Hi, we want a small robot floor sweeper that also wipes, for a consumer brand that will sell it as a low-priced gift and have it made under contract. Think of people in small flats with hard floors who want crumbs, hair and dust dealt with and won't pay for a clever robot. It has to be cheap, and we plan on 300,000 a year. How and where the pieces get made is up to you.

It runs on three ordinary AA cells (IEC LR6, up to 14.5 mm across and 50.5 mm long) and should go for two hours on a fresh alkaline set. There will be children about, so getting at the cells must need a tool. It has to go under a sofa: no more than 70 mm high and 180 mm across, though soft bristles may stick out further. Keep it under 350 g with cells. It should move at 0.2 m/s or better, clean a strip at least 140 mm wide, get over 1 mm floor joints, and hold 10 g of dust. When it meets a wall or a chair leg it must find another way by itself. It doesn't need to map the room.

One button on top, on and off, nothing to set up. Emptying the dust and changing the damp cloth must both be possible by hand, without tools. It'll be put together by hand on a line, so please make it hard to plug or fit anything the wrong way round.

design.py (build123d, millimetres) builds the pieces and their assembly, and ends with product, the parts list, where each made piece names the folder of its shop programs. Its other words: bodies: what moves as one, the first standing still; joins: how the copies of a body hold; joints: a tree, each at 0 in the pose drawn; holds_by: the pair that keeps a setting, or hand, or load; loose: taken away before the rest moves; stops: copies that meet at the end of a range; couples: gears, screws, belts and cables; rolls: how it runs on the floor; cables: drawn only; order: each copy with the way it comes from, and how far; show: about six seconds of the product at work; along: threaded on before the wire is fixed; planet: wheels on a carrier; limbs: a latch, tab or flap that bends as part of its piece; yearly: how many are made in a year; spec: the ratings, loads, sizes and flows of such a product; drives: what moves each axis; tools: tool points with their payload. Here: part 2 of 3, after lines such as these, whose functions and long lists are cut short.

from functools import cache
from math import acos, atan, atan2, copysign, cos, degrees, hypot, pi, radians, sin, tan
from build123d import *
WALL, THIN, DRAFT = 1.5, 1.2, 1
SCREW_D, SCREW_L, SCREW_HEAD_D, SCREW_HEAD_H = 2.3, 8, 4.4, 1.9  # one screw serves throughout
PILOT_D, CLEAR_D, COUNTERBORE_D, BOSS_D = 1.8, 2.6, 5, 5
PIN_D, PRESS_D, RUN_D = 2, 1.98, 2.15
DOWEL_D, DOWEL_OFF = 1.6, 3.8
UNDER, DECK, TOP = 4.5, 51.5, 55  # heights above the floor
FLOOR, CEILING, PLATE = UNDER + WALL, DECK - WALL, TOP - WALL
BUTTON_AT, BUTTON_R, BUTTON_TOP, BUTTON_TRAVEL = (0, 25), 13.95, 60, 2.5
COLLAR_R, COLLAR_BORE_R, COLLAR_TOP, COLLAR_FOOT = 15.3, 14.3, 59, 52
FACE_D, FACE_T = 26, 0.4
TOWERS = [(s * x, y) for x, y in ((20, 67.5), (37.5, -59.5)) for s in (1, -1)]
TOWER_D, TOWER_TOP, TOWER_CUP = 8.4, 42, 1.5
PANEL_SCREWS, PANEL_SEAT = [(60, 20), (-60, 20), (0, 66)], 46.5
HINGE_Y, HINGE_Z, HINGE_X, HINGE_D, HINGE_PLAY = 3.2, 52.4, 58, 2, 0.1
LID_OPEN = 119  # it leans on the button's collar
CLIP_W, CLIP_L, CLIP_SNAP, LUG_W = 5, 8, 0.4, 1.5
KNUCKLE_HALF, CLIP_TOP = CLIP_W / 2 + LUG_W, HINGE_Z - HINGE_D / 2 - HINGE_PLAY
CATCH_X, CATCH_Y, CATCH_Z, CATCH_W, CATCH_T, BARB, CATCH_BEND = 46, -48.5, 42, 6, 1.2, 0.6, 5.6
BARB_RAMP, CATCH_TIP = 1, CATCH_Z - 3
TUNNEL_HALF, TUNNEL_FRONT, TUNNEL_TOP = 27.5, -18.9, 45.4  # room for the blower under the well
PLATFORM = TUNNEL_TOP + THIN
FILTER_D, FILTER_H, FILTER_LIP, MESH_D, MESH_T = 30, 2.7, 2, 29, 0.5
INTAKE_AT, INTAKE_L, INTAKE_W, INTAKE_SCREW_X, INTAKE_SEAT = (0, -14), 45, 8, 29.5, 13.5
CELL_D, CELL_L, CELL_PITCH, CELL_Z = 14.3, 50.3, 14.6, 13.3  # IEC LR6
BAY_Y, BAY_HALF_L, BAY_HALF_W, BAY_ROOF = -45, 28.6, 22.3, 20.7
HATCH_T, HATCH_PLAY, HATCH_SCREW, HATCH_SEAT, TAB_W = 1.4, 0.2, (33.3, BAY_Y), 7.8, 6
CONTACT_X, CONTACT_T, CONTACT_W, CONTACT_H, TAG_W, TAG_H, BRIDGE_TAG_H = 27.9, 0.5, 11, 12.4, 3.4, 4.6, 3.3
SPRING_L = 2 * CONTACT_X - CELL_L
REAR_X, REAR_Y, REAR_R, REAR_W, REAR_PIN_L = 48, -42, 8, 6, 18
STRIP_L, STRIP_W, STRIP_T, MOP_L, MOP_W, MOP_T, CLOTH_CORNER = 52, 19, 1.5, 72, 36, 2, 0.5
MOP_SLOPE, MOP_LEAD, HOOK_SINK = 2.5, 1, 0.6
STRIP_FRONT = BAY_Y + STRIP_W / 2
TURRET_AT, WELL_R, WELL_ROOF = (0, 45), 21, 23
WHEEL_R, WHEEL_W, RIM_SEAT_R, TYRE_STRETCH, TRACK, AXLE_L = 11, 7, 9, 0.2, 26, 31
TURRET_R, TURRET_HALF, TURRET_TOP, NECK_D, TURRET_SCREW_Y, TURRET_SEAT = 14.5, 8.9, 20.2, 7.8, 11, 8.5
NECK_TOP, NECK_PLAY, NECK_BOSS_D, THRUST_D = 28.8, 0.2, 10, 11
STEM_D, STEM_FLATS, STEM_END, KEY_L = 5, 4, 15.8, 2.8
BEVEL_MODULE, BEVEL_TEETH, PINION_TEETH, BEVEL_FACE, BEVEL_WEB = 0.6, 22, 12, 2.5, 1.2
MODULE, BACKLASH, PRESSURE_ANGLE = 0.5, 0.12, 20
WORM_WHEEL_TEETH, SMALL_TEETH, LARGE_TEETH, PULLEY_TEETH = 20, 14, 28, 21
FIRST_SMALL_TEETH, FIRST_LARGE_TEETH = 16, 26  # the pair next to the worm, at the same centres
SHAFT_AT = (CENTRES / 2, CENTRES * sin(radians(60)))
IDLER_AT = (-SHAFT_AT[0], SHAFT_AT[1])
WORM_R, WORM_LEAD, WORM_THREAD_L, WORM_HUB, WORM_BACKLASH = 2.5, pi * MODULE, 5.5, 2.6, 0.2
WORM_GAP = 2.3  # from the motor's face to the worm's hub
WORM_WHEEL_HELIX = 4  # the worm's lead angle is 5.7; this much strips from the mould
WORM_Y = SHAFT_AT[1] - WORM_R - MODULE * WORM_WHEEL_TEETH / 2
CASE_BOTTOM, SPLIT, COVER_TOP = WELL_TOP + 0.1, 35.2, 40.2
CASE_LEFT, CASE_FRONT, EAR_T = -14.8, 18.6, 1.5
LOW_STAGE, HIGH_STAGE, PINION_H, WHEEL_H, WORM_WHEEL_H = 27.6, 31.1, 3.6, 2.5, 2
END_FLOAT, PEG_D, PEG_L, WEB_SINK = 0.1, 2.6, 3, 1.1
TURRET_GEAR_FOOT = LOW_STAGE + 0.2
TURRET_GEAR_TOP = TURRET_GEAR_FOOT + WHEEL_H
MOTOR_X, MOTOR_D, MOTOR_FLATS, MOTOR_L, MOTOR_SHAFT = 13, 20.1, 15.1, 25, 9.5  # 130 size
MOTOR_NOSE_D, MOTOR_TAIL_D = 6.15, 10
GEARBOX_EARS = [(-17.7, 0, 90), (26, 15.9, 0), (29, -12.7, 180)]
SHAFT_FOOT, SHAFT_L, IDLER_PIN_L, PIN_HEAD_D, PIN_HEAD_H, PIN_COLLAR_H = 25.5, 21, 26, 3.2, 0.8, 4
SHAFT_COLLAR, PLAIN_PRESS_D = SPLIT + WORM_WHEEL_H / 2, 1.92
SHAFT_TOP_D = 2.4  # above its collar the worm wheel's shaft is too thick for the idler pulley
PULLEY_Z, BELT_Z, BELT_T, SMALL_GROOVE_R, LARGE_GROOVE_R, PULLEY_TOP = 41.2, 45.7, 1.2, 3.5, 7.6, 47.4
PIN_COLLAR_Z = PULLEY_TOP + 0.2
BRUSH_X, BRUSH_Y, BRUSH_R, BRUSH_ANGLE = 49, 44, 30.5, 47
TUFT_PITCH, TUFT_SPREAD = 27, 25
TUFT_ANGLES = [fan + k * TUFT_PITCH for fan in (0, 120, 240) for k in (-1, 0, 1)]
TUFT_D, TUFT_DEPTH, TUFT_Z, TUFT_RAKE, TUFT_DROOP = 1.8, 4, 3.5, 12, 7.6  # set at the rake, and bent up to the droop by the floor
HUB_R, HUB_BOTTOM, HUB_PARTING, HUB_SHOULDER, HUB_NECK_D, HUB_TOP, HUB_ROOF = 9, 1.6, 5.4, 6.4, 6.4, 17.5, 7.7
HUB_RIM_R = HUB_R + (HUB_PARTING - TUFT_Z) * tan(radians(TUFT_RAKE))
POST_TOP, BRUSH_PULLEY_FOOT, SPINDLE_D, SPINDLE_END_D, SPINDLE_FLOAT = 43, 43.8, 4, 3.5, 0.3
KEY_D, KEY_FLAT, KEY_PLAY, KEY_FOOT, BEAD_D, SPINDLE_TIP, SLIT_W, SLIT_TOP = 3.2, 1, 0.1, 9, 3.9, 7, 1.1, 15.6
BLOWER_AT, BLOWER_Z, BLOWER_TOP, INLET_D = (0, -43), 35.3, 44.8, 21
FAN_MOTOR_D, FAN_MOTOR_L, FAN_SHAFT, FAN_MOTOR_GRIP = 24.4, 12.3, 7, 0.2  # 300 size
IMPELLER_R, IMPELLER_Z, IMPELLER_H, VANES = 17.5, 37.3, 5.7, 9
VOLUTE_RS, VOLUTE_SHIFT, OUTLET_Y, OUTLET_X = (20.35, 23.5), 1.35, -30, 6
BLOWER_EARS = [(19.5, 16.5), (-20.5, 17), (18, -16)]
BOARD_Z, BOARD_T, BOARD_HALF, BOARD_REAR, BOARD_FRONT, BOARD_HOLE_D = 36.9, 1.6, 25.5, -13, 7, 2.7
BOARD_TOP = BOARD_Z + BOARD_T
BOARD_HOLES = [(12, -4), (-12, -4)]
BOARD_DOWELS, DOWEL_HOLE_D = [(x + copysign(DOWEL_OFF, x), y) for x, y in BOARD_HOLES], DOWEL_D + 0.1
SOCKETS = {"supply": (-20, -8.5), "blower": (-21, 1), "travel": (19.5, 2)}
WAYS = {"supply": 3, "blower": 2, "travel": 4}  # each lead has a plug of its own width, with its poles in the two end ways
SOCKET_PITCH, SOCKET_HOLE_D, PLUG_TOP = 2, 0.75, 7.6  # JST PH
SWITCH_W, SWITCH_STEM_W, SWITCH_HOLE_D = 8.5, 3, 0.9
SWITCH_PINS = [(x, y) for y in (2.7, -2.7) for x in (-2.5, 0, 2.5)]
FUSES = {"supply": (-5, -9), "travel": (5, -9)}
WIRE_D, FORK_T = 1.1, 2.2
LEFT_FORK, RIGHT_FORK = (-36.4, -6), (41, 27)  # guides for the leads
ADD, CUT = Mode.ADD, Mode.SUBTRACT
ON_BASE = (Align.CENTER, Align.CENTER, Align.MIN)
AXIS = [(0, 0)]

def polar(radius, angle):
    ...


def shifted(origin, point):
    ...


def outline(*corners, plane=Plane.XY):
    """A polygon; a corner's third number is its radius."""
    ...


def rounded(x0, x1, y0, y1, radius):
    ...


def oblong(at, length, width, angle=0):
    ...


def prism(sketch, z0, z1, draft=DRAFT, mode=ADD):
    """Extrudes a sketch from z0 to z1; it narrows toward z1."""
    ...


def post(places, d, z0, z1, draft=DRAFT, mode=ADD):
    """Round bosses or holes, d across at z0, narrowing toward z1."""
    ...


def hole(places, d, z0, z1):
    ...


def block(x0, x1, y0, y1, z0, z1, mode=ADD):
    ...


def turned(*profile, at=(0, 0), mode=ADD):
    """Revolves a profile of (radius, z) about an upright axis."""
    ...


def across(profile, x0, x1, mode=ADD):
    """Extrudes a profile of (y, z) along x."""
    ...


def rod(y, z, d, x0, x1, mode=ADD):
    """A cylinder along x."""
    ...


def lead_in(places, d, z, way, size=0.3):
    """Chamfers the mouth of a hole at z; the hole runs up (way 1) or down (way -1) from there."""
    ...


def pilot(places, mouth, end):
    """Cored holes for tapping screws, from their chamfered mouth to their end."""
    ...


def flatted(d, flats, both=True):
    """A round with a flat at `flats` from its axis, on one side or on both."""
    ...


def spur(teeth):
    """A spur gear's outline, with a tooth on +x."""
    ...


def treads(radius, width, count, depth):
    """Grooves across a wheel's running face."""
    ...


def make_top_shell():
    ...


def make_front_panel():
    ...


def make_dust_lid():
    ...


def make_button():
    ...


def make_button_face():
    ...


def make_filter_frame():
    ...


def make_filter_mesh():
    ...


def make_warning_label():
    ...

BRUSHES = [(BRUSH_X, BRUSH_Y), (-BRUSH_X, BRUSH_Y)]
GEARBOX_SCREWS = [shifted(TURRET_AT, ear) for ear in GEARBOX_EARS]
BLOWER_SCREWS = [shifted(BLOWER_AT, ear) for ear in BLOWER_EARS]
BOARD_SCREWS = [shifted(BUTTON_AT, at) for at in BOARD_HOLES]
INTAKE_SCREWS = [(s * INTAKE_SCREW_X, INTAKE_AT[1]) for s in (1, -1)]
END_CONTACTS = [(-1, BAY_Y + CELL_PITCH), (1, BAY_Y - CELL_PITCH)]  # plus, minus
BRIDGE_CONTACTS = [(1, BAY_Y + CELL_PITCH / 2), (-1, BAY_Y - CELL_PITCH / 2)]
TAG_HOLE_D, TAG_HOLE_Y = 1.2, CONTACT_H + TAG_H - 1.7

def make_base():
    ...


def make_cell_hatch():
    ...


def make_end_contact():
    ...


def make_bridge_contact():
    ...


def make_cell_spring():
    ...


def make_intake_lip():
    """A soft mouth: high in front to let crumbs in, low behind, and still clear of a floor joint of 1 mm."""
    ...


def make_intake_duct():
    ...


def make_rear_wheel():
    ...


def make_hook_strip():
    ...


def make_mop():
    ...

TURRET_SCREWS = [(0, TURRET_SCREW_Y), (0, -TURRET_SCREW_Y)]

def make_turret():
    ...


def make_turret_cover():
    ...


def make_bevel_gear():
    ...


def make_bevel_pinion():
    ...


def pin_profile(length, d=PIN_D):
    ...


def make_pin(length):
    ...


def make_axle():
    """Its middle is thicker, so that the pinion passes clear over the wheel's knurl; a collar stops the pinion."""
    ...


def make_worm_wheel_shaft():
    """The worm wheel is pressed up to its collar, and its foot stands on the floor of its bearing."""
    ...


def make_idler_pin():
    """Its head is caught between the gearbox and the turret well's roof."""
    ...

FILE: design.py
def make_drive_wheel():
    """Its middle plane is z = 0, and +z is outboard. A rib round the rim keeps the tyre on."""
    r, w, inboard = RIM_SEAT_R, WHEEL_W / 2, TURRET_HALF + 0.2 - TRACK / 2
    with BuildPart() as wheel:
        turned((0, inboard), (2.2, inboard), (2.3, -0.6), (r - 1.3, -0.6), (r - 1.2, -w), (r - 0.3, -w), (r, 0.3 - w), (r, -0.9), (r + 0.5, -0.6), (r + 0.5, 0.6), (r, 0.9),
               (r, w - 0.3), (r - 0.3, w), (r - 1.2, w), (r - 1.3, 0.6), (2.3, 0.6), (2.2, w, 0.6), (0, w))
        hole(AXIS, PRESS_D, inboard, (AXLE_L - TRACK) / 2)
        lead_in(AXIS, PRESS_D, inboard, 1)
    return wheel.part


def make_tyre():
    r, w = RIM_SEAT_R - TYRE_STRETCH, WHEEL_W / 2
    half = [(r + 0.6, 0.62), (r, 0.95), (r, w), (WHEEL_R - 0.7, w), (WHEEL_R, w - 1.2)]
    with BuildPart() as tyre:
        turned(*half, *[(x, -z) for x, z in half[::-1]])
        treads(WHEEL_R, WHEEL_W, 28, 0.4)
    return tyre.part


# ================================================================ gearbox
GEAR_AXES = [SHAFT_AT, IDLER_AT]
CASE_REAR, CRADLE_FRONT = WORM_Y - MOTOR_D / 2 - 0.1 - THIN, WORM_Y + MOTOR_D / 2 + 0.1 + THIN
CRADLE_X0, CRADLE_X1 = MOTOR_X - 0.15, MOTOR_X + MOTOR_L + 0.15
MOTOR_TAG_OFF, DOWELS = 7.5, [shifted(ear, polar(DOWEL_OFF, ear[2])) for ear in GEARBOX_EARS[:2]]


def gearbox_half(way, gear_depth, motor_depth):
    """A tub with ears, open at the split, below it (way -1) or above it (way 1); the motor's bosses lie in notches of its cross walls."""
    for x, y, angle in GEARBOX_EARS:
        prism(oblong(shifted((x, y), polar(DOWEL_OFF / 2 - 0.5, angle)), DOWEL_OFF + 5.8, 6.8, angle), SPLIT, SPLIT + way * EAR_T, 0)
    prism(outline((CASE_LEFT, CASE_REAR, 6), (CRADLE_X0, CASE_REAR), (CRADLE_X0, CASE_FRONT, 5), (CASE_LEFT, CASE_FRONT, 8.5)), SPLIT, SPLIT + way * gear_depth)
    cradle = outline((CRADLE_X0 - THIN, CASE_REAR), (CRADLE_X1 + THIN, CASE_REAR, 1.5), (CRADLE_X1 + THIN, CRADLE_FRONT, 1.5), (CRADLE_X0 - THIN, CRADLE_FRONT))
    prism(cradle, SPLIT, SPLIT + way * motor_depth)
    left, right, rear, front = CASE_LEFT + THIN, CRADLE_X0 - THIN, CASE_REAR + THIN, CASE_FRONT - THIN
    prism(outline((left, rear, 4.8), (right, rear, 0.6), (right, front, 3.8), (left, front, 7.3)), SPLIT, SPLIT + way * (gear_depth - THIN), mode=CUT)
    prism(rounded(CRADLE_X0, CRADLE_X1, rear, CRADLE_FRONT - THIN, 0.3), SPLIT, SPLIT + way * (motor_depth - THIN), mode=CUT)
    rod(WORM_Y, SPLIT, MOTOR_NOSE_D + 0.1, right - 0.5, CRADLE_X0 + 0.5, CUT)
    rod(WORM_Y, SPLIT, MOTOR_TAIL_D + 0.1, CRADLE_X1 - 0.5, CRADLE_X1 + 2, CUT)
    for side in (1, -1):
        y = WORM_Y + side * MOTOR_TAG_OFF
        block(CRADLE_X1 - 0.5, CRADLE_X1 + 2, y - 1.3, y + 1.3, SPLIT - 0.6, SPLIT + 0.6, CUT)
    hole([ear[:2] for ear in GEARBOX_EARS], CLEAR_D, SPLIT - EAR_T, SPLIT + EAR_T)


@cache
def make_gearbox_case():
    with BuildPart() as case:
        gearbox_half(-1, SPLIT - CASE_BOTTOM, SPLIT - CASE_BOTTOM)
        for x in (MOTOR_X + 5, MOTOR_X + MOTOR_L - 5):
            block(x - 0.5, x + 0.5, CASE_REAR + 0.8, CRADLE_FRONT - 0.8, CASE_BOTTOM + 0.5, SPLIT - MOTOR_FLATS / 2)
        post([SHAFT_AT], 4.8, CASE_BOTTOM + THIN, HIGH_STAGE - 0.1)
        post([IDLER_AT], 4.8, CASE_BOTTOM + THIN, LOW_STAGE - 0.1)
        hole([SHAFT_AT], RUN_D, SHAFT_FOOT, HIGH_STAGE)
        hole([IDLER_AT], PRESS_D, CASE_BOTTOM, LOW_STAGE)
        # a collar fits over the turret's boss and carries the turret gear's rim
        post(AXIS, NECK_BOSS_D + 2.4, CASE_BOTTOM + THIN, TURRET_GEAR_FOOT - END_FLOAT)
        post(AXIS, NECK_BOSS_D + 0.1, CASE_BOTTOM, TURRET_GEAR_FOOT, mode=CUT)
        lead_in(AXIS, NECK_BOSS_D + 0.1, CASE_BOTTOM, 1)
        lead_in([SHAFT_AT], RUN_D, HIGH_STAGE - 0.1, -1)
        hole([IDLER_AT], PIN_HEAD_D + 0.3, CASE_BOTTOM, CASE_BOTTOM + PIN_HEAD_H)
        lead_in([IDLER_AT], PRESS_D, CASE_BOTTOM + PIN_HEAD_H, 1)
        post(DOWELS, DOWEL_D, SPLIT, SPLIT + EAR_T - 0.1, 3)
    return case.part


@cache
def make_gearbox_cover():
    with BuildPart() as cover:
        gearbox_half(1, COVER_TOP - SPLIT, MOTOR_FLATS / 2 + THIN)
        post(GEAR_AXES, 4.8, COVER_TOP, PULLEY_Z - 0.15)
        for at, foot, bore, lead in ((SHAFT_AT, SHAFT_COLLAR + PIN_HEAD_H + 0.2, SHAFT_TOP_D + 0.15, 0.1),
                                     (IDLER_AT, LOW_STAGE + PINION_H + WHEEL_H + 0.2, RUN_D, 0.3)):
            post([at], 4.8, COVER_TOP - THIN, foot)
            hole([at], bore, foot, PULLEY_Z)
            lead_in([at], bore, foot, 1, lead)
        # the turret gear turns on a peg, whose shoulder takes the bevel gears' thrust
        shoulder, tip, r = TURRET_GEAR_TOP + END_FLOAT, TURRET_GEAR_TOP - PEG_L, PEG_D / 2
        turned((0, COVER_TOP - THIN), (2.1, COVER_TOP - THIN), (2, shoulder), (r, shoulder), (r - 0.04, tip + 0.4), (r - 0.4, tip), (0, tip))
        post(AXIS, 2, COVER_TOP, shoulder + THIN, mode=CUT)
        hole(DOWELS, DOWEL_HOLE_D, SPLIT, SPLIT + EAR_T)
    return cover.part


@cache
def make_worm():
    """Right-handed, one start. Its hub is at z = 0, toward the motor; the groove crosses +x at the hub's shoulder. The motor's shaft bottoms in its bore."""
    tip, root, slope = WORM_R + MODULE, WORM_R - 1.25 * MODULE, tan(radians(PRESSURE_ANGLE))
    half = WORM_LEAD / 4 + WORM_BACKLASH / 2
    wide, narrow = half + (tip + 0.1 - WORM_R) * slope, half - (WORM_R - root) * slope
    with BuildPart() as groove:
        with BuildLine():
            Helix(WORM_LEAD, WORM_LEAD, WORM_R)
        with BuildSketch(Plane.XZ):
            Polygon((root, -narrow), (tip + 0.1, -wide), (tip + 0.1, wide), (root, narrow), align=None)
        sweep(is_frenet=True)
    with BuildPart() as worm:
        with Locations((0, 0, WORM_HUB)):
            Cylinder(tip, WORM_THREAD_L, rotation=(0, 0, 90), align=ON_BASE)
        for turn in range(-1, int(WORM_THREAD_L / WORM_LEAD) + 1):
            add(Pos(0, 0, WORM_HUB + turn * WORM_LEAD) * groove.part, mode=CUT)
        post(AXIS, 2 * root - 0.05, 0, WORM_HUB, 0)
        hole(AXIS, PRESS_D, 0, MOTOR_SHAFT - WORM_GAP)
    return worm.part


WORM_WHEEL_Z = SPLIT - WORM_WHEEL_H / 2 - HIGH_STAGE


def make_worm_wheel():
    """A straight pinion under a right-handed wheel, whose teeth slant with the worm's thread."""
    twist = degrees(WORM_WHEEL_H * tan(radians(WORM_WHEEL_HELIX)) / (MODULE * WORM_WHEEL_TEETH / 2))
    foot = Pos(0, 0, WORM_WHEEL_Z) * Rot(0, 0, -twist / 2) * spur(WORM_WHEEL_TEETH).face()
    with BuildPart() as gear:
        prism(spur(FIRST_SMALL_TEETH), 0, WORM_WHEEL_Z, 0)
        add(Solid.extrude_linear_with_rotation(foot, (0, 0, WORM_WHEEL_Z), (0, 0, WORM_WHEEL_H), twist))
        hole(AXIS, PRESS_D, 0, WORM_WHEEL_Z + WORM_WHEEL_H)
        lead_in(AXIS, PRESS_D, WORM_WHEEL_Z + WORM_WHEEL_H, -1)
    return gear.part


def make_middle_gear():
    top = PINION_H + WHEEL_H
    with BuildPart() as gear:
        prism(spur(SMALL_TEETH), 0, PINION_H, 0)
        prism(spur(FIRST_LARGE_TEETH), PINION_H, top, 0)
        turned((2.5, top), (2.6, top - WEB_SINK), (4.5, top - WEB_SINK), (4.6, top), mode=CUT)
        hole(AXIS, RUN_D, 0, top)
        lead_in(AXIS, RUN_D, 0, 1)
    return gear.part


def make_turret_gear():
    """The last gear, with the stem that runs down through the turret's neck; the neck and its boss reach up inside its rim."""
    foot, top, web, rim = TURRET_GEAR_FOOT, TURRET_GEAR_TOP, TURRET_GEAR_TOP - THIN, NECK_BOSS_D + 0.4
    with BuildPart() as gear:
        prism(spur(LARGE_TEETH), foot, top, 0)
        post(AXIS, rim, foot, web, mode=CUT)
        post(AXIS, STEM_D + 0.2, web, STEM_END, 0.6)
        for side in (1, -1):
            block(-STEM_D, STEM_D, side * STEM_FLATS / 2, side * STEM_D, STEM_END, STEM_END + KEY_L + 0.2, CUT)
        pilot(AXIS, STEM_END, STEM_END + 7)
        post(AXIS, PEG_D + 0.15, top, STEM_END + 7, mode=CUT)
    return gear.part


GROOVE = (BELT_Z - BELT_T / 2 - 0.1, BELT_Z + BELT_T / 2 + 0.1)
PULLEY_GEAR_TOP = PULLEY_Z + 2.8


def groove_profile(radius, foot):
    """A pulley's rim from foot to top, with its belt groove."""
    flange = radius + BELT_T
    return [(flange, foot), (flange, GROOVE[0] - 0.15), (radius, GROOVE[0]), (radius, GROOVE[1]), (flange, GROOVE[1] + 0.15), (flange, PULLEY_TOP)]


def gear_pulley(bore, bore_top):
    with BuildPart() as pulley:
        prism(spur(PULLEY_TEETH), PULLEY_Z, PULLEY_GEAR_TOP, 0)
        turned((0, PULLEY_GEAR_TOP), *groove_profile(SMALL_GROOVE_R, PULLEY_GEAR_TOP + 0.2), (0, PULLEY_TOP))
        turned((2.2, PULLEY_Z), (2.3, PULLEY_GEAR_TOP - 0.6), (3.3, PULLEY_GEAR_TOP - 0.6), (3.4, PULLEY_Z), mode=CUT)
        post(AXIS, 8.6, PULLEY_GEAR_TOP, PULLEY_GEAR_TOP + 0.3, 0)
        hole(AXIS, bore, PULLEY_Z, bore_top)
        lead_in(AXIS, bore, PULLEY_Z, 1)
    return pulley.part


def make_drive_pulley():
    """It is pressed on until the shaft bottoms in its bore."""
    return gear_pulley(SHAFT_TOP_D - 0.02, SHAFT_FOOT + SHAFT_L)


def make_idler_pulley():
    return gear_pulley(RUN_D, PULLEY_TOP)


def make_pin_collar():
    """A cap that bottoms on the idler pin's plain end, and so sets the pulley's end float."""
    with BuildPart() as collar:
        post(AXIS, 4.8, 0, PIN_COLLAR_H)
        hole(AXIS, PLAIN_PRESS_D, 0, CASE_BOTTOM + IDLER_PIN_L - PIN_COLLAR_Z)
        lead_in(AXIS, PLAIN_PRESS_D, 0, 1)
    return collar.part


# ================================================================ brushes
def make_brush_pulley():
    """A spoked pulley with its spindle; two flats turn the hub, and the slit end's barbs keep it on: about 2 N to push on, 3 to 5 N to pull off."""
    foot = BRUSH_PULLEY_FOOT
    with BuildPart() as pulley:
        turned((0, HUB_TOP), (SPINDLE_END_D / 2, HUB_TOP), (SPINDLE_D / 2, POST_TOP - 3), (SPINDLE_D / 2, POST_TOP), (3.2, POST_TOP), (3.2, foot),
               *groove_profile(LARGE_GROOVE_R, foot), (0, PULLEY_TOP))
        with BuildSketch(Plane.XY.offset(PULLEY_TOP)):
            Circle(LARGE_GROOVE_R - THIN)
            Circle(2.4, mode=CUT)
            for angle in (0, 90):
                Rectangle(2 * LARGE_GROOVE_R, 1, rotation=angle, mode=CUT)
        extrude(amount=foot + THIN - PULLEY_TOP, mode=CUT)
        post(AXIS, 2.2, PULLEY_TOP, POST_TOP - 3, mode=CUT)
        turned((0, SPINDLE_TIP), (KEY_D / 2 - 0.2, SPINDLE_TIP), (BEAD_D / 2, KEY_FOOT - 0.6), (BEAD_D / 2, KEY_FOOT - 0.3), (KEY_D / 2, KEY_FOOT - 0.05), (KEY_D / 2, HUB_TOP), (0, HUB_TOP))
        for side in (1, -1):
            block(-KEY_D, KEY_D, side * KEY_FLAT, side * KEY_D, SPINDLE_TIP, HUB_TOP, CUT)
        extrude(Plane.XZ * oblong((0, SPINDLE_TIP), 2 * (SLIT_TOP - SPINDLE_TIP), SLIT_W, 90), KEY_D, both=True, mode=CUT)
    return pulley.part


def tuft_place(angle):
    """From a tuft's frame (x along it, from where it leaves the hub) to the hub's."""
    return Rot(0, 0, angle) * Pos(HUB_R, 0, TUFT_Z)


TUFT_ROOT = Rot(0, 90 + TUFT_RAKE, 0) * Pos(0, 0, -TUFT_DEPTH)  # z runs out along the hole, from its floor


def brush_hub_blank():
    """The hub as moulded: a dished disc, whose rim is square to the tufts, and a neck that slips over the spindle's flats."""
    neck, heel = HUB_NECK_D / 2, HUB_R - (TUFT_Z - HUB_BOTTOM) * tan(radians(TUFT_RAKE))
    with BuildPart() as hub:
        turned((0, KEY_FOOT), (BEAD_D / 2 + 0.2, KEY_FOOT), (BEAD_D / 2 + 0.3, HUB_PARTING), (3.2, HUB_BOTTOM + 1), (heel - 1, HUB_BOTTOM), (heel, HUB_BOTTOM, 0.5),
               (HUB_RIM_R, HUB_PARTING), (5, HUB_SHOULDER), (neck, HUB_SHOULDER), (neck - 0.12, HUB_TOP - 0.3), (neck - 0.4, HUB_TOP), (0, HUB_TOP))
        prism(flatted(KEY_D + KEY_PLAY, KEY_FLAT + KEY_PLAY / 2), KEY_FOOT, HUB_TOP, 0, CUT)
        prism(flatted(KEY_D + 0.7, KEY_FLAT + 0.35), HUB_TOP, HUB_TOP - 0.5, 35, CUT)
    return hub.part


def make_brush_hub():
    """The tufting machine drills its rim, and staples a folded tuft into each hole."""
    r, blank = TUFT_D / 2, brush_hub_blank()
    with BuildPart() as drill:
        turned((0, -0.6 * r), (r, 0), (r, TUFT_DEPTH + 1), (0, TUFT_DEPTH + 1))
    with BuildPart() as hub:
        add(blank)
        with Locations(*[tuft_place(angle) * TUFT_ROOT for angle in TUFT_ANGLES]):
            add(drill.part, mode=CUT)
    return hub.part


def make_tuft():
    apex, reach = 2.6 - HUB_R, BRUSH_R - 2.5
    with BuildPart() as tuft:
        with Locations(TUFT_ROOT):
            Cylinder(TUFT_D / 2 + 0.03, TUFT_DEPTH + 1.2, align=ON_BASE)
        for count, spread, z in ((10, TUFT_SPREAD, -0.55), (9, TUFT_SPREAD - 2.5, 0)):
            step = spread / count
            points = [polar(0.35 - apex, -spread / 2)]
            for k in range(count):
                middle, length = (k + 0.5) * step - spread / 2, reach - 0.45 * (k * 2 % 3) - 1.2 * (2 * k / (count - 1) - 1) ** 4
                points += [polar(length, middle - 0.27 * step), polar(length, middle + 0.27 * step)]
                points.append(polar(11 + 2 * (k % 3), middle + step / 2) if k < count - 1 else polar(0.35 - apex, spread / 2))
            extrude(outline(*[(x + apex, y) for x, y in points], plane=Plane(Rot(0, TUFT_DROOP, 0)).offset(z)), 0.55)
    return tuft.part


BELT_SPAN = (BRUSH_X - SHAFT_AT[0], BRUSH_Y - TURRET_AT[1] - SHAFT_AT[1])


def make_belt():
    """As it lies on its pulleys: the small one at the origin, the large one on +x."""
    span = hypot(*BELT_SPAN)
    wrap = degrees(acos((SMALL_GROOVE_R - LARGE_GROOVE_R) / span))
    with BuildPart() as belt:
        with BuildSketch():
            for grow, mode in ((BELT_T, ADD), (0, CUT)):
                small = [polar(SMALL_GROOVE_R + grow, a) for a in (wrap, 180, -wrap)]
                large = [shifted((span, 0), polar(LARGE_GROOVE_R + grow, a)) for a in (-wrap, 0, wrap)]
                with BuildLine():
                    ThreePointArc(*small)
                    Line(small[2], large[0])
                    ThreePointArc(*large)
                    Line(large[2], small[0])
                make_face(mode=mode)
        extrude(amount=BELT_T / 2, both=True)
    return belt.part


# ================================================================ blower
BLOWER_SPLIT = BLOWER_Z + THIN
BLOWER_DOWELS = [(x, y + DOWEL_OFF * (-1 if y > 0 else 1)) for x, y in BLOWER_EARS[:2]]


def volute(grow, tongue, end):
    """Two arcs that widen from the tongue, anticlockwise, into a duct that runs to the rear."""
    first, second = (r + grow for r in VOLUTE_RS)
    start, top = shifted((0, VOLUTE_SHIFT), polar(first, tongue)), (0, VOLUTE_SHIFT + first)
    side = (-second, top[1] - second)
    with BuildSketch() as shape:
        with BuildLine():
            ThreePointArc(start, (first, VOLUTE_SHIFT), top)
            TangentArc(top, side, tangent=(-1, 0))
            Polyline(side, (-second, end), (OUTLET_X + 2 * grow + 1.1 * (OUTLET_Y - end), end), start)
        make_face()
        fillet(shape.vertices().sort_by_distance((*start, 0))[0], 0.6)
    return shape.sketch


def blower_plate(z):
    """The casing's outline with its three ears."""
    prism(volute(THIN, 268, OUTLET_Y), z, z + THIN, 0)
    for x, y in BLOWER_EARS:
        prism(oblong((x, y - 0.1 * y), 10, 6.6, 90), z, z + THIN, 0)
    hole(BLOWER_EARS, CLEAR_D, z, z + THIN)


@cache
def make_blower_case():
    cup = (FAN_MOTOR_D - FAN_MOTOR_GRIP) / 2
    with BuildPart() as case:
        blower_plate(BLOWER_Z)
        turned((cup, BLOWER_Z), (cup, BLOWER_Z - 3), (cup + 0.3, BLOWER_Z - 6), (cup + THIN + 0.1, BLOWER_Z - 6), (cup + THIN + 0.2, BLOWER_Z))
        hole(AXIS, 6.4, BLOWER_Z, BLOWER_SPLIT)
        post(BLOWER_DOWELS, DOWEL_D, BLOWER_SPLIT, BLOWER_SPLIT + THIN, 3)
    return case.part


@cache
def make_blower_cover():
    bore = INLET_D / 2 - THIN
    with BuildPart() as cover:
        blower_plate(BLOWER_SPLIT)
        prism(volute(THIN, 268, OUTLET_Y), BLOWER_SPLIT + THIN, BLOWER_TOP)
        prism(volute(0, 245, OUTLET_Y - 1), BLOWER_SPLIT, BLOWER_TOP - THIN, mode=CUT)
        turned((0, BLOWER_TOP), (INLET_D / 2 + 3, BLOWER_TOP), (INLET_D / 2 + 3, TUNNEL_TOP), (INLET_D / 2, TUNNEL_TOP), (INLET_D / 2 - 0.2, PLATFORM), (0, PLATFORM))
        hole(AXIS, 2 * bore, BLOWER_SPLIT, TUNNEL_TOP)
        # inlet grille
        with BuildSketch(Plane.XY.offset(TUNNEL_TOP)):
            Circle(bore)
            Circle(2.5, mode=CUT)
            with PolarLocations(5.6, 7):
                Rectangle(11, 1, rotation=20, mode=CUT)
        extrude(amount=THIN, mode=CUT)
        hole(BLOWER_DOWELS, DOWEL_HOLE_D, BLOWER_SPLIT, BLOWER_SPLIT + THIN)
    return cover.part


def make_impeller():
    """Open, with vanes that lean back from its anticlockwise turn."""
    with BuildSketch() as vane:
        with BuildLine():
            ThreePointArc(polar(7, 0), polar(12, -24), polar(IMPELLER_R - 0.8, -40))
            offset(amount=0.58, side=Side.BOTH)
        make_face()
    with BuildPart() as impeller:
        turned((0, 0), (IMPELLER_R, 0), (IMPELLER_R, 1.1), (3.2, 1.1), (2.3, 2.2), (2.2, FAN_SHAFT - 2), (0, FAN_SHAFT - 2))
        for k in range(VANES):
            prism(Rot(0, 0, k * 360 / VANES) * vane.sketch, 1.1, IMPELLER_H)
        hole(AXIS, PRESS_D, 0, FAN_SHAFT)
        lead_in(AXIS, PRESS_D, 0, 1)
    return impeller.part


# ================================================================ board and bought parts
def pin_row(ways):
    """A socket's pins, about its middle."""
    return [((k - (ways - 1) / 2) * SOCKET_PITCH, 0) for k in range(ways)]


SOCKET_PINS = [shifted(at, pin) for name, at in SOCKETS.items() for pin in pin_row(WAYS[name])]
BOARD_CORNER = 1.5


def make_switch_board():
    with BuildPart() as board:
        extrude(rounded(-BOARD_HALF, BOARD_HALF, BOARD_REAR, BOARD_FRONT, BOARD_CORNER), BOARD_T)
        hole(BOARD_HOLES, BOARD_HOLE_D, 0, BOARD_T)
        hole(BOARD_DOWELS, DOWEL_HOLE_D, 0, BOARD_T)
        hole(SWITCH_PINS, SWITCH_HOLE_D, 0, BOARD_T)
        hole(SOCKET_PINS, SOCKET_HOLE_D, 0, BOARD_T)
    return board.part


def make_switch_body():
    half = SWITCH_W / 2
    with BuildPart() as body:
        block(-half, half, -half, half, 0, SWITCH_W)
        block(-2.6, 2.6, -2.6, 2.6, 2, SWITCH_W - 1, CUT)
        block(-2.05, 2.05, -2.05, 2.05, 2, SWITCH_W, CUT)
        post(SWITCH_PINS, 0.7, 0, -3, 0)
    return body.part


def make_switch_stem():
    half, shoulder = SWITCH_STEM_W / 2, SWITCH_W + BUTTON_TRAVEL
    with BuildPart() as stem:
        block(-2.55, 2.55, -2.55, 2.55, 2 + BUTTON_TRAVEL, SWITCH_W - 1)
        block(-2, 2, -2, 2, SWITCH_W - 1, shoulder)
        block(-half, half, -half, half, shoulder, shoulder + 2.8)
    return stem.part


def make_socket(ways):
    end = pin_row(ways)[-1][0]
    with BuildPart() as socket:
        block(-end - 1.95, end + 1.95, -2.25, 2.25, 0, 6)
        block(-end - 1.4, end + 1.4, -1.7, 1.7, 1.2, 6, CUT)
        block(0.5 - end, end - 0.5, 1, 2.25, 2.5, 6, CUT)
        post(pin_row(ways), 0.6, 0, -3.2, 0)
    return socket.part


def make_plug(ways):
    end = pin_row(ways)[-1][0]
    with BuildPart() as plug:
        block(-end - 1.42, end + 1.42, -1.72, 1.72, 1.2, 6)
        block(-end - 1.9, end + 1.9, -2.2, 2.2, 6, PLUG_TOP)
        block(0.6 - end, end - 0.6, 1, 2.2, 2.8, 6)
    return plug.part


def make_fuse(length, width):
    with BuildPart() as fuse:
        block(-length / 2, length / 2, -width / 2, width / 2, 0, 1)
    return fuse.part


def make_travel_motor():
    """130 size: the front face is z = 0, and the shaft points to +z."""
    with BuildPart() as motor:
        prism(flatted(MOTOR_D, MOTOR_FLATS / 2), -MOTOR_L, 0, 0)
        post(AXIS, MOTOR_NOSE_D, 0, 1.7, 0)
        post(AXIS, MOTOR_TAIL_D, -MOTOR_L, -MOTOR_L - 2.3, 0)
        for side in (1, -1):
            block(side * (MOTOR_TAG_OFF - 1), side * (MOTOR_TAG_OFF + 1), -0.2, 0.2, -MOTOR_L - 4.5, -MOTOR_L)
        hole(AXIS, PIN_D + 0.06, -MOTOR_L - 1, 2)
    return motor.part


FAN_TAG_OFF, FAN_TAG_R, FAN_TAG_Z = 3, 16, 1.5 - FAN_MOTOR_L


def make_blower_motor():
    """300 size: the front face is z = 0, and its tags point to -x."""
    with BuildPart() as motor:
        turned((0, -FAN_MOTOR_L), (FAN_MOTOR_D / 2, -FAN_MOTOR_L), (FAN_MOTOR_D / 2, 0, 0.6), (3.1, 0), (3.1, 1.7), (0, 1.7))
        for side in (1, -1):
            block(-FAN_TAG_R, -10, side * FAN_TAG_OFF - 0.8, side * FAN_TAG_OFF + 0.8, FAN_TAG_Z - 0.2, FAN_TAG_Z + 0.2)
        hole(AXIS, PIN_D + 0.06, 1 - FAN_MOTOR_L, 2)
    return motor.part


def make_rotor(inside, outside):
    with BuildPart() as shaft:
        turned(*[(r, z - inside) for r, z in pin_profile(inside + outside)])
    return shaft.part


def make_capacitor(span):
    """A ceramic disc above z = 0, on two legs that are bent out to `span`."""
    with BuildPart() as capacitor:
        rod(0, 4.4, 4.6, -0.9, 0.9)
        for side in (1, -1):
            across([(side * y, z) for y, z in ((0.8, 3), (span / 2 - 0.7, 0.5), (span / 2 - 0.7, 0), (span / 2 + 0.5, 0), (span / 2 + 0.5, 0.5), (1.1, 3.45))], -0.25, 0.25)
    return capacitor.part


def make_cell():
    r = CELL_D / 2
    with BuildPart() as cell:
        turned((0, 0), (r, 0, 0.45), (r, CELL_L - 1.2, 0.45), (2.55, CELL_L - 1.2), (2.55, CELL_L), (0, CELL_L))
    return cell.part


def make_screw(length):
    r, head = SCREW_D / 2, SCREW_HEAD_D / 2
    with BuildPart() as screw:
        turned((0, -length), (0.25, -length), (r, 1.85 - length), (r, 0), (head, 0), (head, 1.1), (1.45, SCREW_HEAD_H), (0, SCREW_HEAD_H))
        with Locations((0, 0, SCREW_HEAD_H)):
            for angle in (0, 90):
                Box(2.3, 0.5, 2, rotation=(0, 0, angle), mode=CUT)
    return screw.part


# ================================================================ places
def in_mesh(angle, teeth, toward, mate):
    """The angle of a gear that lies in the direction `toward` from one that stands at `angle`."""
    return toward + 180 + 180 / mate - (angle - toward) * teeth / mate


WORM_WHEEL_ANGLE = -90 + 180 / WORM_WHEEL_TEETH
MIDDLE_ANGLE = in_mesh(WORM_WHEEL_ANGLE, FIRST_SMALL_TEETH, 180, FIRST_LARGE_TEETH)
TURRET_GEAR_ANGLE = in_mesh(MIDDLE_ANGLE, SMALL_TEETH, -60, LARGE_TEETH)
IDLER_ANGLE = in_mesh(0, PULLEY_TEETH, 180, PULLEY_TEETH)
PINION_ANGLE = 180 / PINION_TEETH - TURRET_GEAR_ANGLE * BEVEL_TEETH / PINION_TEETH
WORM_ANGLE = 180 - 360 * (MOTOR_X - WORM_GAP - WORM_HUB - SHAFT_AT[0]) / WORM_LEAD

TO_RIGHT, TO_LEFT, FLIP = Rot(0, 90, 0), Rot(0, -90, 0), Rot(180, 0, 0)
TURRET, BLOWER, BUTTON = Pos(*TURRET_AT), Pos(*BLOWER_AT), Pos(*BUTTON_AT)
SHAFT, IDLER, AXLE = TURRET * Pos(*SHAFT_AT), TURRET * Pos(*IDLER_AT), Pos(*TURRET_AT, WHEEL_R)
MOTOR = TURRET * Pos(MOTOR_X, WORM_Y, SPLIT) * TO_LEFT * Rot(0, 0, 90)
FAN_MOTOR, SWITCH = Pos(*BLOWER_AT, BLOWER_Z), Pos(*BUTTON_AT, BOARD_TOP)
HUBS = [Pos(*at) * Rot(0, 0, angle) for at, angle in zip(BRUSHES, (BRUSH_ANGLE, 180 - BRUSH_ANGLE))]
WHEELS = [AXLE * way * Pos(0, 0, TRACK / 2) for way in (TO_RIGHT, TO_LEFT)]
SOCKET_PLACES = {name: SWITCH * Pos(x, y) * Rot(0, 0, 180 * (x < 0)) for name, (x, y) in SOCKETS.items()}  # pin 1, plus, lies toward the switch

STRIP_SEAT = Pos(0, STRIP_FRONT, UNDER) * Rot(MOP_SLOPE, 0, 0)
BELT_ANGLE = degrees(atan2(BELT_SPAN[1], BELT_SPAN[0]))
CELLS = [Pos(s * CONTACT_X, BAY_Y + k * CELL_PITCH, CELL_Z) * way for k, s, way in ((1, 1, TO_LEFT), (0, -1, TO_RIGHT), (-1, 1, TO_LEFT))]


def contact_place(side, y):
    return Plane((side * CONTACT_X, y, BAY_ROOF - CONTACT_H), x_dir=(0, side, 0), z_dir=(side, 0, 0)).location


if __name__ == "__main__":
    screw, tuft, cell, spring = make_screw(SCREW_L), make_tuft(), make_cell(), make_cell_spring()
    wheel, tyre, rear_wheel, rear_pin = make_drive_wheel(), make_tyre(), make_rear_wheel(), make_pin(REAR_PIN_L)
    hub, brush_pulley, belt = make_brush_hub(), make_brush_pulley(), make_belt()
    end_contact, bridge_contact = make_end_contact(), make_bridge_contact()
    assembly = Compound(children=[
        Pos() * make_base(),  # Base-1
        Pos() * make_top_shell(),  # Top shell-1
        Pos() * make_front_panel(),  # Front panel-1
        Pos() * make_dust_lid(),  # Dust lid-1
        Pos(*BLOWER_AT, TOP) * make_warning_label(),  # Warning label-1
        BUTTON * make_button(),  # Button-1
        Pos(*BUTTON_AT, BUTTON_TOP - FACE_T) * make_button_face(),  # Button face-1
        Pos(*BLOWER_AT, PLATFORM) * make_filter_frame(),  # Filter frame-1
        Pos(*BLOWER_AT, PLATFORM + FILTER_H) * make_filter_mesh(),  # Filter mesh-1
        Pos() * make_cell_hatch(),  # Cell hatch-1
        *[contact_place(*at) * end_contact for at in END_CONTACTS],  # End contact
        *[contact_place(*at) * bridge_contact for at in BRIDGE_CONTACTS],  # Bridge contact
        *[place * spring for place in CELLS],  # Cell spring
        *[place * Pos(0, 0, SPRING_L) * cell for place in CELLS],  # Cell
        Pos(*INTAKE_AT) * make_intake_lip(),  # Intake lip-1
        Pos(*INTAKE_AT) * make_intake_duct(),  # Intake duct-1
        *[Pos(s * REAR_X, REAR_Y, REAR_R) * TO_RIGHT * rear_wheel for s in (1, -1)],  # Rear wheel
        *[Pos(s * REAR_X - REAR_PIN_L / 2, REAR_Y, REAR_R) * TO_RIGHT * rear_pin for s in (1, -1)],  # Rear wheel pin
        STRIP_SEAT * Pos(0, -STRIP_W / 2, -STRIP_T) * make_hook_strip(),  # Hook strip-1
        STRIP_SEAT * Pos(0, MOP_LEAD - MOP_W / 2, HOOK_SINK - STRIP_T - MOP_T) * make_mop(),  # Mop-1
        TURRET * make_turret(),  # Turret-1
        TURRET * make_turret_cover(),  # Turret cover-1
        AXLE * Rot(0, 0, TURRET_GEAR_ANGLE) * make_bevel_gear(),  # Bevel gear-1
        AXLE * TO_RIGHT * Rot(0, 0, PINION_ANGLE) * make_bevel_pinion(),  # Bevel pinion-1
        AXLE * TO_RIGHT * Pos(0, 0, -AXLE_L / 2) * make_axle(),  # Axle-1
        *[place * wheel for place in WHEELS],  # Drive wheel
        *[place * tyre for place in WHEELS],  # Tyre
        TURRET * make_gearbox_case(),  # Gearbox case-1
        TURRET * make_gearbox_cover(),  # Gearbox cover-1
        MOTOR * make_travel_motor(),  # Travel motor-1
        MOTOR * make_rotor(MOTOR_L + 0.9, MOTOR_SHAFT),  # Travel rotor-1
        TURRET * Pos(MOTOR_X + MOTOR_L + 3.4, WORM_Y, SPLIT + 0.2) * make_capacitor(2 * MOTOR_TAG_OFF),  # Travel capacitor-1
        MOTOR * Pos(0, 0, WORM_GAP) * Rot(0, 0, WORM_ANGLE) * make_worm(),  # Worm-1
        SHAFT * Pos(0, 0, HIGH_STAGE) * Rot(0, 0, WORM_WHEEL_ANGLE) * make_worm_wheel(),  # Worm wheel-1
        SHAFT * Pos(0, 0, SHAFT_FOOT) * make_worm_wheel_shaft(),  # Worm wheel shaft-1
        SHAFT * make_drive_pulley(),  # Drive pulley-1
        IDLER * Pos(0, 0, CASE_BOTTOM) * make_idler_pin(),  # Idler pin-1
        IDLER * Pos(0, 0, LOW_STAGE) * Rot(0, 0, MIDDLE_ANGLE) * make_middle_gear(),  # Middle gear-1
        IDLER * Rot(0, 0, IDLER_ANGLE) * make_idler_pulley(),  # Idler pulley-1
        IDLER * Pos(0, 0, PIN_COLLAR_Z) * make_pin_collar(),  # Pin collar-1
        TURRET * Rot(0, 0, TURRET_GEAR_ANGLE) * make_turret_gear(),  # Turret gear-1
        SHAFT * Pos(0, 0, BELT_Z) * Rot(0, 0, BELT_ANGLE) * belt,  # Belt-1
        IDLER * Pos(0, 0, BELT_Z) * Rot(0, 0, 180 - BELT_ANGLE) * belt,  # Belt-2
        *[place * brush_pulley for place in HUBS],  # Brush pulley
        *[place * hub for place in HUBS],  # Brush hub
        *[place * tuft_place(angle) * tuft for place in HUBS for angle in TUFT_ANGLES],  # Tuft
        BLOWER * make_blower_case(),  # Blower case-1
        BLOWER * make_blower_cover(),  # Blower cover-1
        FAN_MOTOR * make_blower_motor(),  # Blower motor-1
        FAN_MOTOR * make_rotor(FAN_MOTOR_L - 1.1, FAN_SHAFT),  # Blower rotor-1
        FAN_MOTOR * Pos(1.2 - FAN_TAG_R, 0, FAN_TAG_Z + 0.2) * make_capacitor(2 * FAN_TAG_OFF),  # Blower capacitor-1
        Pos(*BLOWER_AT, IMPELLER_Z) * make_impeller(),  # Impeller-1
        Pos(*BUTTON_AT, BOARD_Z) * make_switch_board(),  # Switch board-1
        SWITCH * make_switch_body(),  # Switch-1
        SWITCH * make_switch_stem(),  # Switch stem-1
        SWITCH * Pos(*FUSES["supply"]) * make_fuse(4.5, 3.2),  # Supply fuse-1
        SWITCH * Pos(*FUSES["travel"]) * make_fuse(3.2, 1.6),  # Travel fuse-1
        SOCKET_PLACES["blower"] * make_socket(WAYS["blower"]),  # Socket-1
        SOCKET_PLACES["blower"] * make_plug(WAYS["blower"]),  # Plug-1
        SOCKET_PLACES["supply"] * make_socket(WAYS["supply"]),  # Supply socket-1
        SOCKET_PLACES["supply"] * make_plug(WAYS["supply"]),  # Supply plug-1
        SOCKET_PLACES["travel"] * make_socket(WAYS["travel"]),  # Travel socket-1
        SOCKET_PLACES["travel"] * make_plug(WAYS["travel"]),  # Travel plug-1
        *[Pos(*at, TOWER_TOP - WALL) * FLIP * screw for at in TOWERS],  # Shell screw
        *[Pos(*at, PANEL_SEAT - WALL) * FLIP * screw for at in PANEL_SCREWS],  # Panel screw
        *[Pos(*at, SPLIT + EAR_T) * screw for at in GEARBOX_SCREWS],  # Gearbox screw
        *[Pos(*at, BLOWER_SPLIT + THIN) * screw for at in BLOWER_SCREWS],  # Blower screw
        *[Pos(*at, INTAKE_SEAT + WALL) * screw for at in INTAKE_SCREWS],  # Intake screw
        *[Pos(*at, BOARD_TOP) * screw for at in BOARD_SCREWS],  # Board screw
        *[TURRET * Pos(*at, TURRET_SEAT) * FLIP * screw for at in TURRET_SCREWS],  # Turret screw
        Pos(*TURRET_AT, STEM_END - BEVEL_WEB) * FLIP * screw,  # Bevel gear screw-1
        Pos(*HATCH_SCREW, HATCH_SEAT - THIN) * FLIP * screw,  # Hatch screw-1
    ])


# ================================================================ product
def made(name, material, finish, **more):
    return {name: {"folder": name.lower().replace(" ", "_"), "material": material, "finish": finish, **more}}


def bought(name, what, **more):
    return {name: {"bought": what, **more}}


def copies(name, count, first=1):
    return [f"{name}-{k}" for k in range(first, first + count)]


def put(names, way=None, travel=0, **more):
    return {"put": [names] if isinstance(names, str) else names, **({"from": list(way), "travel": travel} if way else {}), **more}


def hinge(name, at, axis, on="body", **more):
    return {"name": name, "type": "hinge", "on": on, "moves": name, "at": list(at), "axis": list(axis), **more}


def tuft_way(hub, angle):
    """The way out of a tuft's hole."""
    return Plane(hub * tuft_place(angle) * TUFT_ROOT).z_dir


def wire(colour, *points):
    """A lead through points on the body; it passes each one parallel to the line from the one before to the one after."""
    ways = [Vector(points[min(k + 1, len(points) - 1)]) - Vector(points[max(k - 1, 0)]) for k in range(len(points))]
    return {"d": WIRE_D, "finish": f"{colour} plastic", "through": [["body", list(p), list(w.normalized())] for p, w in zip(points, ways)]}


def into_plug(name, pole, side):
    """A lead's last points: up beside the board, over, and down into its plug."""
    x, y = shifted(BUTTON_AT, SOCKETS[name])
    x, z, r = x + pole * pin_row(WAYS[name])[-1][0], BOARD_TOP + PLUG_TOP, 4.2
    run = 0 if pole == side else (WAYS[name] - 2) * SOCKET_PITCH  # the inner lead runs level over the empty ways
    bends = [(a, run) for a in range(0, 91, 30)] + [(a, 0) for a in range(90 if run else 120, 181, 30)]
    arch = [(x + side * (out + r * (1 + cos(radians(a)))), y + pole * 1.4 * (1 - a / 180), z + 0.8 + r * sin(radians(a))) for a, out in bends]
    return [(x + side * (run + 2 * r), y + pole * 1.4, z - 3), *arch, (x, y, z)]


def under_well(off, z):
    """A lead's run under the dust well, through the left fork."""
    return [(LEFT_FORK[0] + off, LEFT_FORK[1] + y, z) for y in (-18, 0, 7)]


def past_gearbox(z):
    """A lead's run through the right fork, which keeps it below the belts."""
    return [(RIGHT_FORK[0] + x, RIGHT_FORK[1], z) for x in (3.5, 0, -3.5)]


UP, DOWN, RIGHT, LEFT = (0, 0, 1), (0, 0, -1), (1, 0, 0), (-1, 0, 0)
WHITE, BLACK, NATURAL, POM = "#e9e9e9 plastic", "#1c1c1c plastic", "#f4f2ea plastic", "acetal (POM)"
TRAVEL_MOTOR, BLOWER_MOTOR = "DC motor, 130 size, 4.5 V 1.3 W 9000 rpm, knurled shaft", "DC motor, 300 size, 4.5 V 1 W 10000 rpm, knurled shaft"
LATCHING_SWITCH = "latching push switch 8.5 x 8.5, two poles, 12 V 1 A"
SCREWS = ["Shell screw", "Panel screw", "Gearbox screw", "Blower screw", "Intake screw", "Board screw", "Turret screw", "Bevel gear screw", "Hatch screw"]
FUSE_COPIES = ["Supply fuse-1", "Travel fuse-1"]
SOCKET_COPIES, PLUG_COPIES = ["Supply socket-1", "Socket-1", "Travel socket-1"], ["Supply plug-1", "Plug-1", "Travel plug-1"]
TUFTS = [copies("Tuft", len(TUFT_ANGLES), 1 + k * len(TUFT_ANGLES)) for k in (0, 1)]

MOTOR_RPM, BLOWER_RPM = 9000, 10000
FIRST_STAGE = FIRST_LARGE_TEETH / FIRST_SMALL_TEETH
STAGE, BEVEL_RATIO = LARGE_TEETH / SMALL_TEETH, BEVEL_TEETH / PINION_TEETH
TAG_Z = BAY_ROOF - CONTACT_H + TAG_HOLE_Y
MOTOR_TAG_X, MOTOR_Y = MOTOR_X + MOTOR_L + 4.3, TURRET_AT[1] + WORM_Y

product = {
    "name": "Mini robot sweeper and mop, dry-cell version",
    "yearly": 300000,
    "pieces": {
        **made("Base", "ABS", BLACK),
        **made("Top shell", "ABS", WHITE),
        **made("Front panel", "ABS", WHITE),
        **made("Dust lid", "ABS", WHITE),
        **made("Button", "ABS", WHITE),
        **made("Button face", "aluminium 1050-H14", "aluminium"),
        **made("Filter frame", "ABS", "#8d9094 plastic"),
        **made("Filter mesh", "fabric", "#c9c9c6 fabric"),
        **made("Cell hatch", "ABS", BLACK),
        **made("End contact", "steel DC01", "nickel"),
        **made("Bridge contact", "steel DC01", "nickel"),
        **made("Cell spring", "spring steel", "nickel"),
        **made("Intake lip", "TPE", "#b9bcc2 plastic"),
        **made("Intake duct", "ABS", BLACK),
        **made("Rear wheel", "ABS", BLACK),
        **made("Hook strip", "fabric", "#151515 fabric"),
        **made("Mop", "felt", "#c8c5bd felt"),  # a lofty nonwoven
        **made("Turret", "ABS", BLACK),
        **made("Turret cover", "ABS", BLACK),
        **made("Bevel gear", POM, NATURAL),
        **made("Bevel pinion", POM, NATURAL),
        **made("Axle", "cold-heading steel C10C", "nickel"),
        **made("Drive wheel", "ABS", BLACK),
        **made("Tyre", "TPE", "black rubber"),
        **made("Gearbox case", "ABS", BLACK),
        **made("Gearbox cover", "ABS", BLACK),
        **made("Worm", "PA6", NATURAL),
        **made("Worm wheel", POM, NATURAL),
        **made("Worm wheel shaft", "cold-heading steel C10C", "nickel"),
        **made("Idler pin", "cold-heading steel C10C", "nickel"),
        **made("Middle gear", POM, NATURAL),
        **made("Turret gear", POM, NATURAL),
        **made("Drive pulley", POM, NATURAL),
        **made("Idler pulley", POM, NATURAL),
        **made("Pin collar", POM, NATURAL),
        **made("Brush pulley", POM, BLACK),
        **made("Brush hub", "PP", BLACK),
        **made("Blower case", "ABS", BLACK),
        **made("Blower cover", "ABS", BLACK),
        **made("Impeller", "ABS", BLACK),
        **made("Switch board", "FR4", "#d8c583 plastic"),
        **bought("Cell", "CELL AA", finish="#d6d320 paint"),
        **bought("Rear wheel pin", f"ISO2338 {PIN_D}x{REAR_PIN_L}"),
        **bought("Travel motor", TRAVEL_MOTOR, finish="zinc steel", material="steel", grams=16.5),
        **bought("Travel rotor", TRAVEL_MOTOR, finish="steel", material="steel", grams=0.8),
        **bought("Blower motor", BLOWER_MOTOR, finish="zinc steel", material="steel", grams=19.5),
        **bought("Blower rotor", BLOWER_MOTOR, finish="steel", material="steel", grams=0.45),
        **bought("Travel capacitor", "ceramic disc capacitor 100 nF 50 V, legs 15 apart", finish="#c9733a plastic", grams=0.2),
        **bought("Blower capacitor", "ceramic disc capacitor 100 nF 50 V, legs 6 apart", finish="#c9733a plastic", grams=0.2),
        **bought("Belt", "square rubber drive belt 1.2 x 1.2, 120 round", finish="#d9d9d9 rubber", material="rubber", grams=0.2),
        **bought("Tuft", "nylon brush filament 0.15, a bundle cut 52 long and folded over a wire staple", finish="#3a3432 plastic", material="PA6", grams=0.06, flexible=True),
        **bought("Switch", LATCHING_SWITCH, finish="#55585c plastic", material="PA6", grams=0.9),
        **bought("Switch stem", LATCHING_SWITCH, finish=NATURAL, material=POM, grams=0.2),
        **bought("Socket", "JST B2B-PH-K socket, 2 A", finish=NATURAL, material="PA6", grams=0.15),
        **bought("Plug", "JST PHR-2 plug, 2 A", finish=NATURAL, material="PA6", grams=0.15),
        **bought("Supply socket", "JST B3B-PH-K socket, 2 A", finish=NATURAL, material="PA6", grams=0.2),
        **bought("Supply plug", "JST PHR-3 plug, 2 A", finish=NATURAL, material="PA6", grams=0.2),
        **bought("Travel socket", "JST B4B-PH-K socket, 2 A", finish=NATURAL, material="PA6", grams=0.25),
        **bought("Travel plug", "JST PHR-4 plug, 2 A", finish=NATURAL, material="PA6", grams=0.25),
        **bought("Supply fuse", "resettable fuse, size 1812, holds 0.75 A", finish="#3c7a4a plastic", grams=0.05),
        **bought("Travel fuse", "resettable fuse, size 1206, holds 0.35 A", finish="#3c7a4a plastic", grams=0.02),
        **bought("Warning label", "self-adhesive PP label 50 x 20, printed: Can fall down stairs. Run only where a door or gate shuts off every stair.",
                 finish="#f2c21a plastic", grams=0.2),
        **{name: {"bought": f"TAPPING {SCREW_D}x{SCREW_L}"} for name in SCREWS},
    },
    "bodies": {
        "body": ["Base-1"],
        "turret": ["Turret-1", "Turret cover-1", *copies("Turret screw", 2)],
        "drive axle": ["Axle-1", "Bevel pinion-1", *copies("Drive wheel", 2), *copies("Tyre", 2)],
        "turret gear": ["Turret gear-1", "Bevel gear-1", "Bevel gear screw-1"],
        "middle gear": ["Middle gear-1"],
        "worm wheel": ["Worm wheel shaft-1", "Worm wheel-1", "Drive pulley-1"],
        "idler pulley": ["Idler pulley-1"],
        "travel rotor": ["Travel rotor-1", "Worm-1"],
        "right brush": ["Brush pulley-1", "Brush hub-1", *TUFTS[0]],
        "left brush": ["Brush pulley-2", "Brush hub-2", *TUFTS[1]],
        "impeller": ["Blower rotor-1", "Impeller-1"],
        "right rear wheel": ["Rear wheel-1"],
        "left rear wheel": ["Rear wheel-2"],
        "lid": ["Dust lid-1", "Warning label-1"],
        "button": ["Switch stem-1", "Button-1", "Button face-1"],
        "mop": ["Mop-1"],
    },
    "joins": [
        ["Button face-1", "Button-1", "glue"],
        ["Button-1", "Switch stem-1", "press"],
        ["Filter mesh-1", "Filter frame-1", "glue"],
        ["Filter frame-1", "Top shell-1", "press"],
        ["Warning label-1", "Dust lid-1", "glue"],
        ["Hook strip-1", "Cell hatch-1", "glue"],
        *[[contact, "Base-1", "press"] for contact in copies("End contact", 2) + copies("Bridge contact", 2)],
        ["Cell spring-1", "Bridge contact-1", "solder"],
        ["Cell spring-2", "Bridge contact-2", "solder"],
        ["Cell spring-3", "End contact-2", "solder"],
        *[[pin, "Base-1", "snap"] for pin in copies("Rear wheel pin", 2)],
        # Axle, shaft, the idler pin's foot and both motor shafts are knurled where something is pressed on; the ridges are not drawn
        *[[piece, "Axle-1", "press"] for piece in ("Bevel pinion-1", *copies("Drive wheel", 2))],
        *[[f"Tyre-{k}", f"Drive wheel-{k}", "press"] for k in (1, 2)],
        ["Worm-1", "Travel rotor-1", "press"],
        ["Worm wheel-1", "Worm wheel shaft-1", "press"],
        ["Drive pulley-1", "Worm wheel shaft-1", "press"],
        ["Idler pin-1", "Gearbox case-1", "press"],
        ["Pin collar-1", "Idler pin-1", "press"],
        *[[f"Brush hub-{k}", f"Brush pulley-{k}", "snap"] for k in (1, 2)],
        # Each tuft's staple stands upright and bites 0.3 into both walls of its hole; the staple is not drawn
        *[[tuft, f"Brush hub-{k}", "press"] for k in (1, 2) for tuft in TUFTS[k - 1]],
        ["Impeller-1", "Blower rotor-1", "press"],
        ["Blower motor-1", "Blower case-1", "press"],
        ["Travel capacitor-1", "Travel motor-1", "solder"],
        ["Blower capacitor-1", "Blower motor-1", "solder"],
        *[[part, "Switch board-1", "solder"] for part in ("Switch-1", *SOCKET_COPIES, *FUSE_COPIES)],
        *[[plug, socket, "press"] for plug, socket in zip(PLUG_COPIES, SOCKET_COPIES)],
    ],
    "joints": [
        hinge("turret", (*TURRET_AT, TURRET_TOP), UP),
        hinge("drive axle", (*TURRET_AT, WHEEL_R), LEFT, on="turret"),
        hinge("turret gear", (*TURRET_AT, CASE_BOTTOM), UP),
        hinge("middle gear", (*shifted(TURRET_AT, IDLER_AT), HIGH_STAGE), UP),
        hinge("worm wheel", (*shifted(TURRET_AT, SHAFT_AT), SPLIT), UP),
        hinge("idler pulley", (*shifted(TURRET_AT, IDLER_AT), BELT_Z), UP),
        hinge("travel rotor", (MOTOR_X, MOTOR_Y, SPLIT), LEFT),
        hinge("right brush", (*BRUSHES[0], HUB_TOP), UP),
        hinge("left brush", (*BRUSHES[1], HUB_TOP), UP),
        hinge("impeller", (*BLOWER_AT, BLOWER_Z), UP),
        hinge("right rear wheel", (REAR_X, REAR_Y, REAR_R), LEFT),
        hinge("left rear wheel", (-REAR_X, REAR_Y, REAR_R), LEFT),
        # Open, the lid leans on the button's collar, which presses its plate onto the bars and leaves the fingers unloaded.
        hinge("lid", (0, HINGE_Y, HINGE_Z), LEFT, range=[0, LID_OPEN], after={"right catch": CATCH_BEND, "left catch": CATCH_BEND}, holds_by="hand"),
        {"name": "button", "type": "slide", "on": "body", "moves": "button", "at": [*BUTTON_AT, COLLAR_TOP], "axis": list(DOWN), "range": [0, BUTTON_TRAVEL],
         "holds_by": ["Switch-1", "Switch stem-1"]},
        {"name": "mop", "type": "slide", "on": "body", "moves": "mop", "at": [0, BAY_Y, UNDER - STRIP_T], "axis": list(DOWN), "range": [0, 20], "loose": True},
    ],
    "limbs": [
        {"name": name, "of": "Dust lid-1", "box": [[x - CATCH_W, CATCH_Y - 1, CATCH_TIP - 0.7], [x + CATCH_W, CATCH_Y + 1.8, DECK - 0.6]],
         "at": [x, CATCH_Y + CATCH_T / 2, DECK - 0.6], "axis": list(RIGHT), "range": [0, CATCH_BEND]}
        for name, x in (("right catch", CATCH_X), ("left catch", -CATCH_X))
    ] + [
        {"name": name, "of": "Dust lid-1", "box": [[x - CLIP_W, HINGE_Y - CLIP_L + 0.6, CEILING - 1], [x + CLIP_W, HINGE_Y + 3, CLIP_TOP + 0.15]],
         "at": [x, HINGE_Y - CLIP_L + 0.6, CLIP_TOP - THIN / 2], "axis": list(LEFT), "range": [0, 3]}
        for name, x in (("right hinge finger", HINGE_X), ("left hinge finger", -HINGE_X))
    ],
    "stops": [
        {"joint": "lid", "at": 0, "between": ["Dust lid-1", "Top shell-1"]},
        {"joint": "lid", "at": LID_OPEN, "between": ["Dust lid-1", "Front panel-1"]},
        {"joint": "button", "at": 0, "between": ["Button-1", "Front panel-1"]},
        {"joint": "button", "at": BUTTON_TRAVEL, "between": ["Button-1", "Switch-1"]},
    ],
    "couples": [
        {"follows": "worm wheel", "drive": "travel rotor", "ratio": 1 / WORM_WHEEL_TEETH, "between": ["Worm wheel-1", "Worm-1"]},
        {"follows": "middle gear", "drive": "worm wheel", "ratio": -1 / FIRST_STAGE, "between": ["Middle gear-1", "Worm wheel-1"]},
        {"follows": "turret gear", "drive": "middle gear", "ratio": -1 / STAGE, "between": ["Turret gear-1", "Middle gear-1"]},
        # A differential: the axle really follows the turret gear's angle less the turret's
        {"follows": "drive axle", "drive": "turret gear", "ratio": BEVEL_RATIO, "between": ["Bevel pinion-1", "Bevel gear-1"], "planet": True},
        {"follows": "idler pulley", "drive": "worm wheel", "ratio": -1, "between": ["Idler pulley-1", "Drive pulley-1"]},
        {"follows": "right brush", "drive": "worm wheel", "between": ["Brush pulley-1", "Drive pulley-1"], "belt": "Belt-1"},
        {"follows": "left brush", "drive": "idler pulley", "between": ["Brush pulley-2", "Idler pulley-1"], "belt": "Belt-2"},
    ],
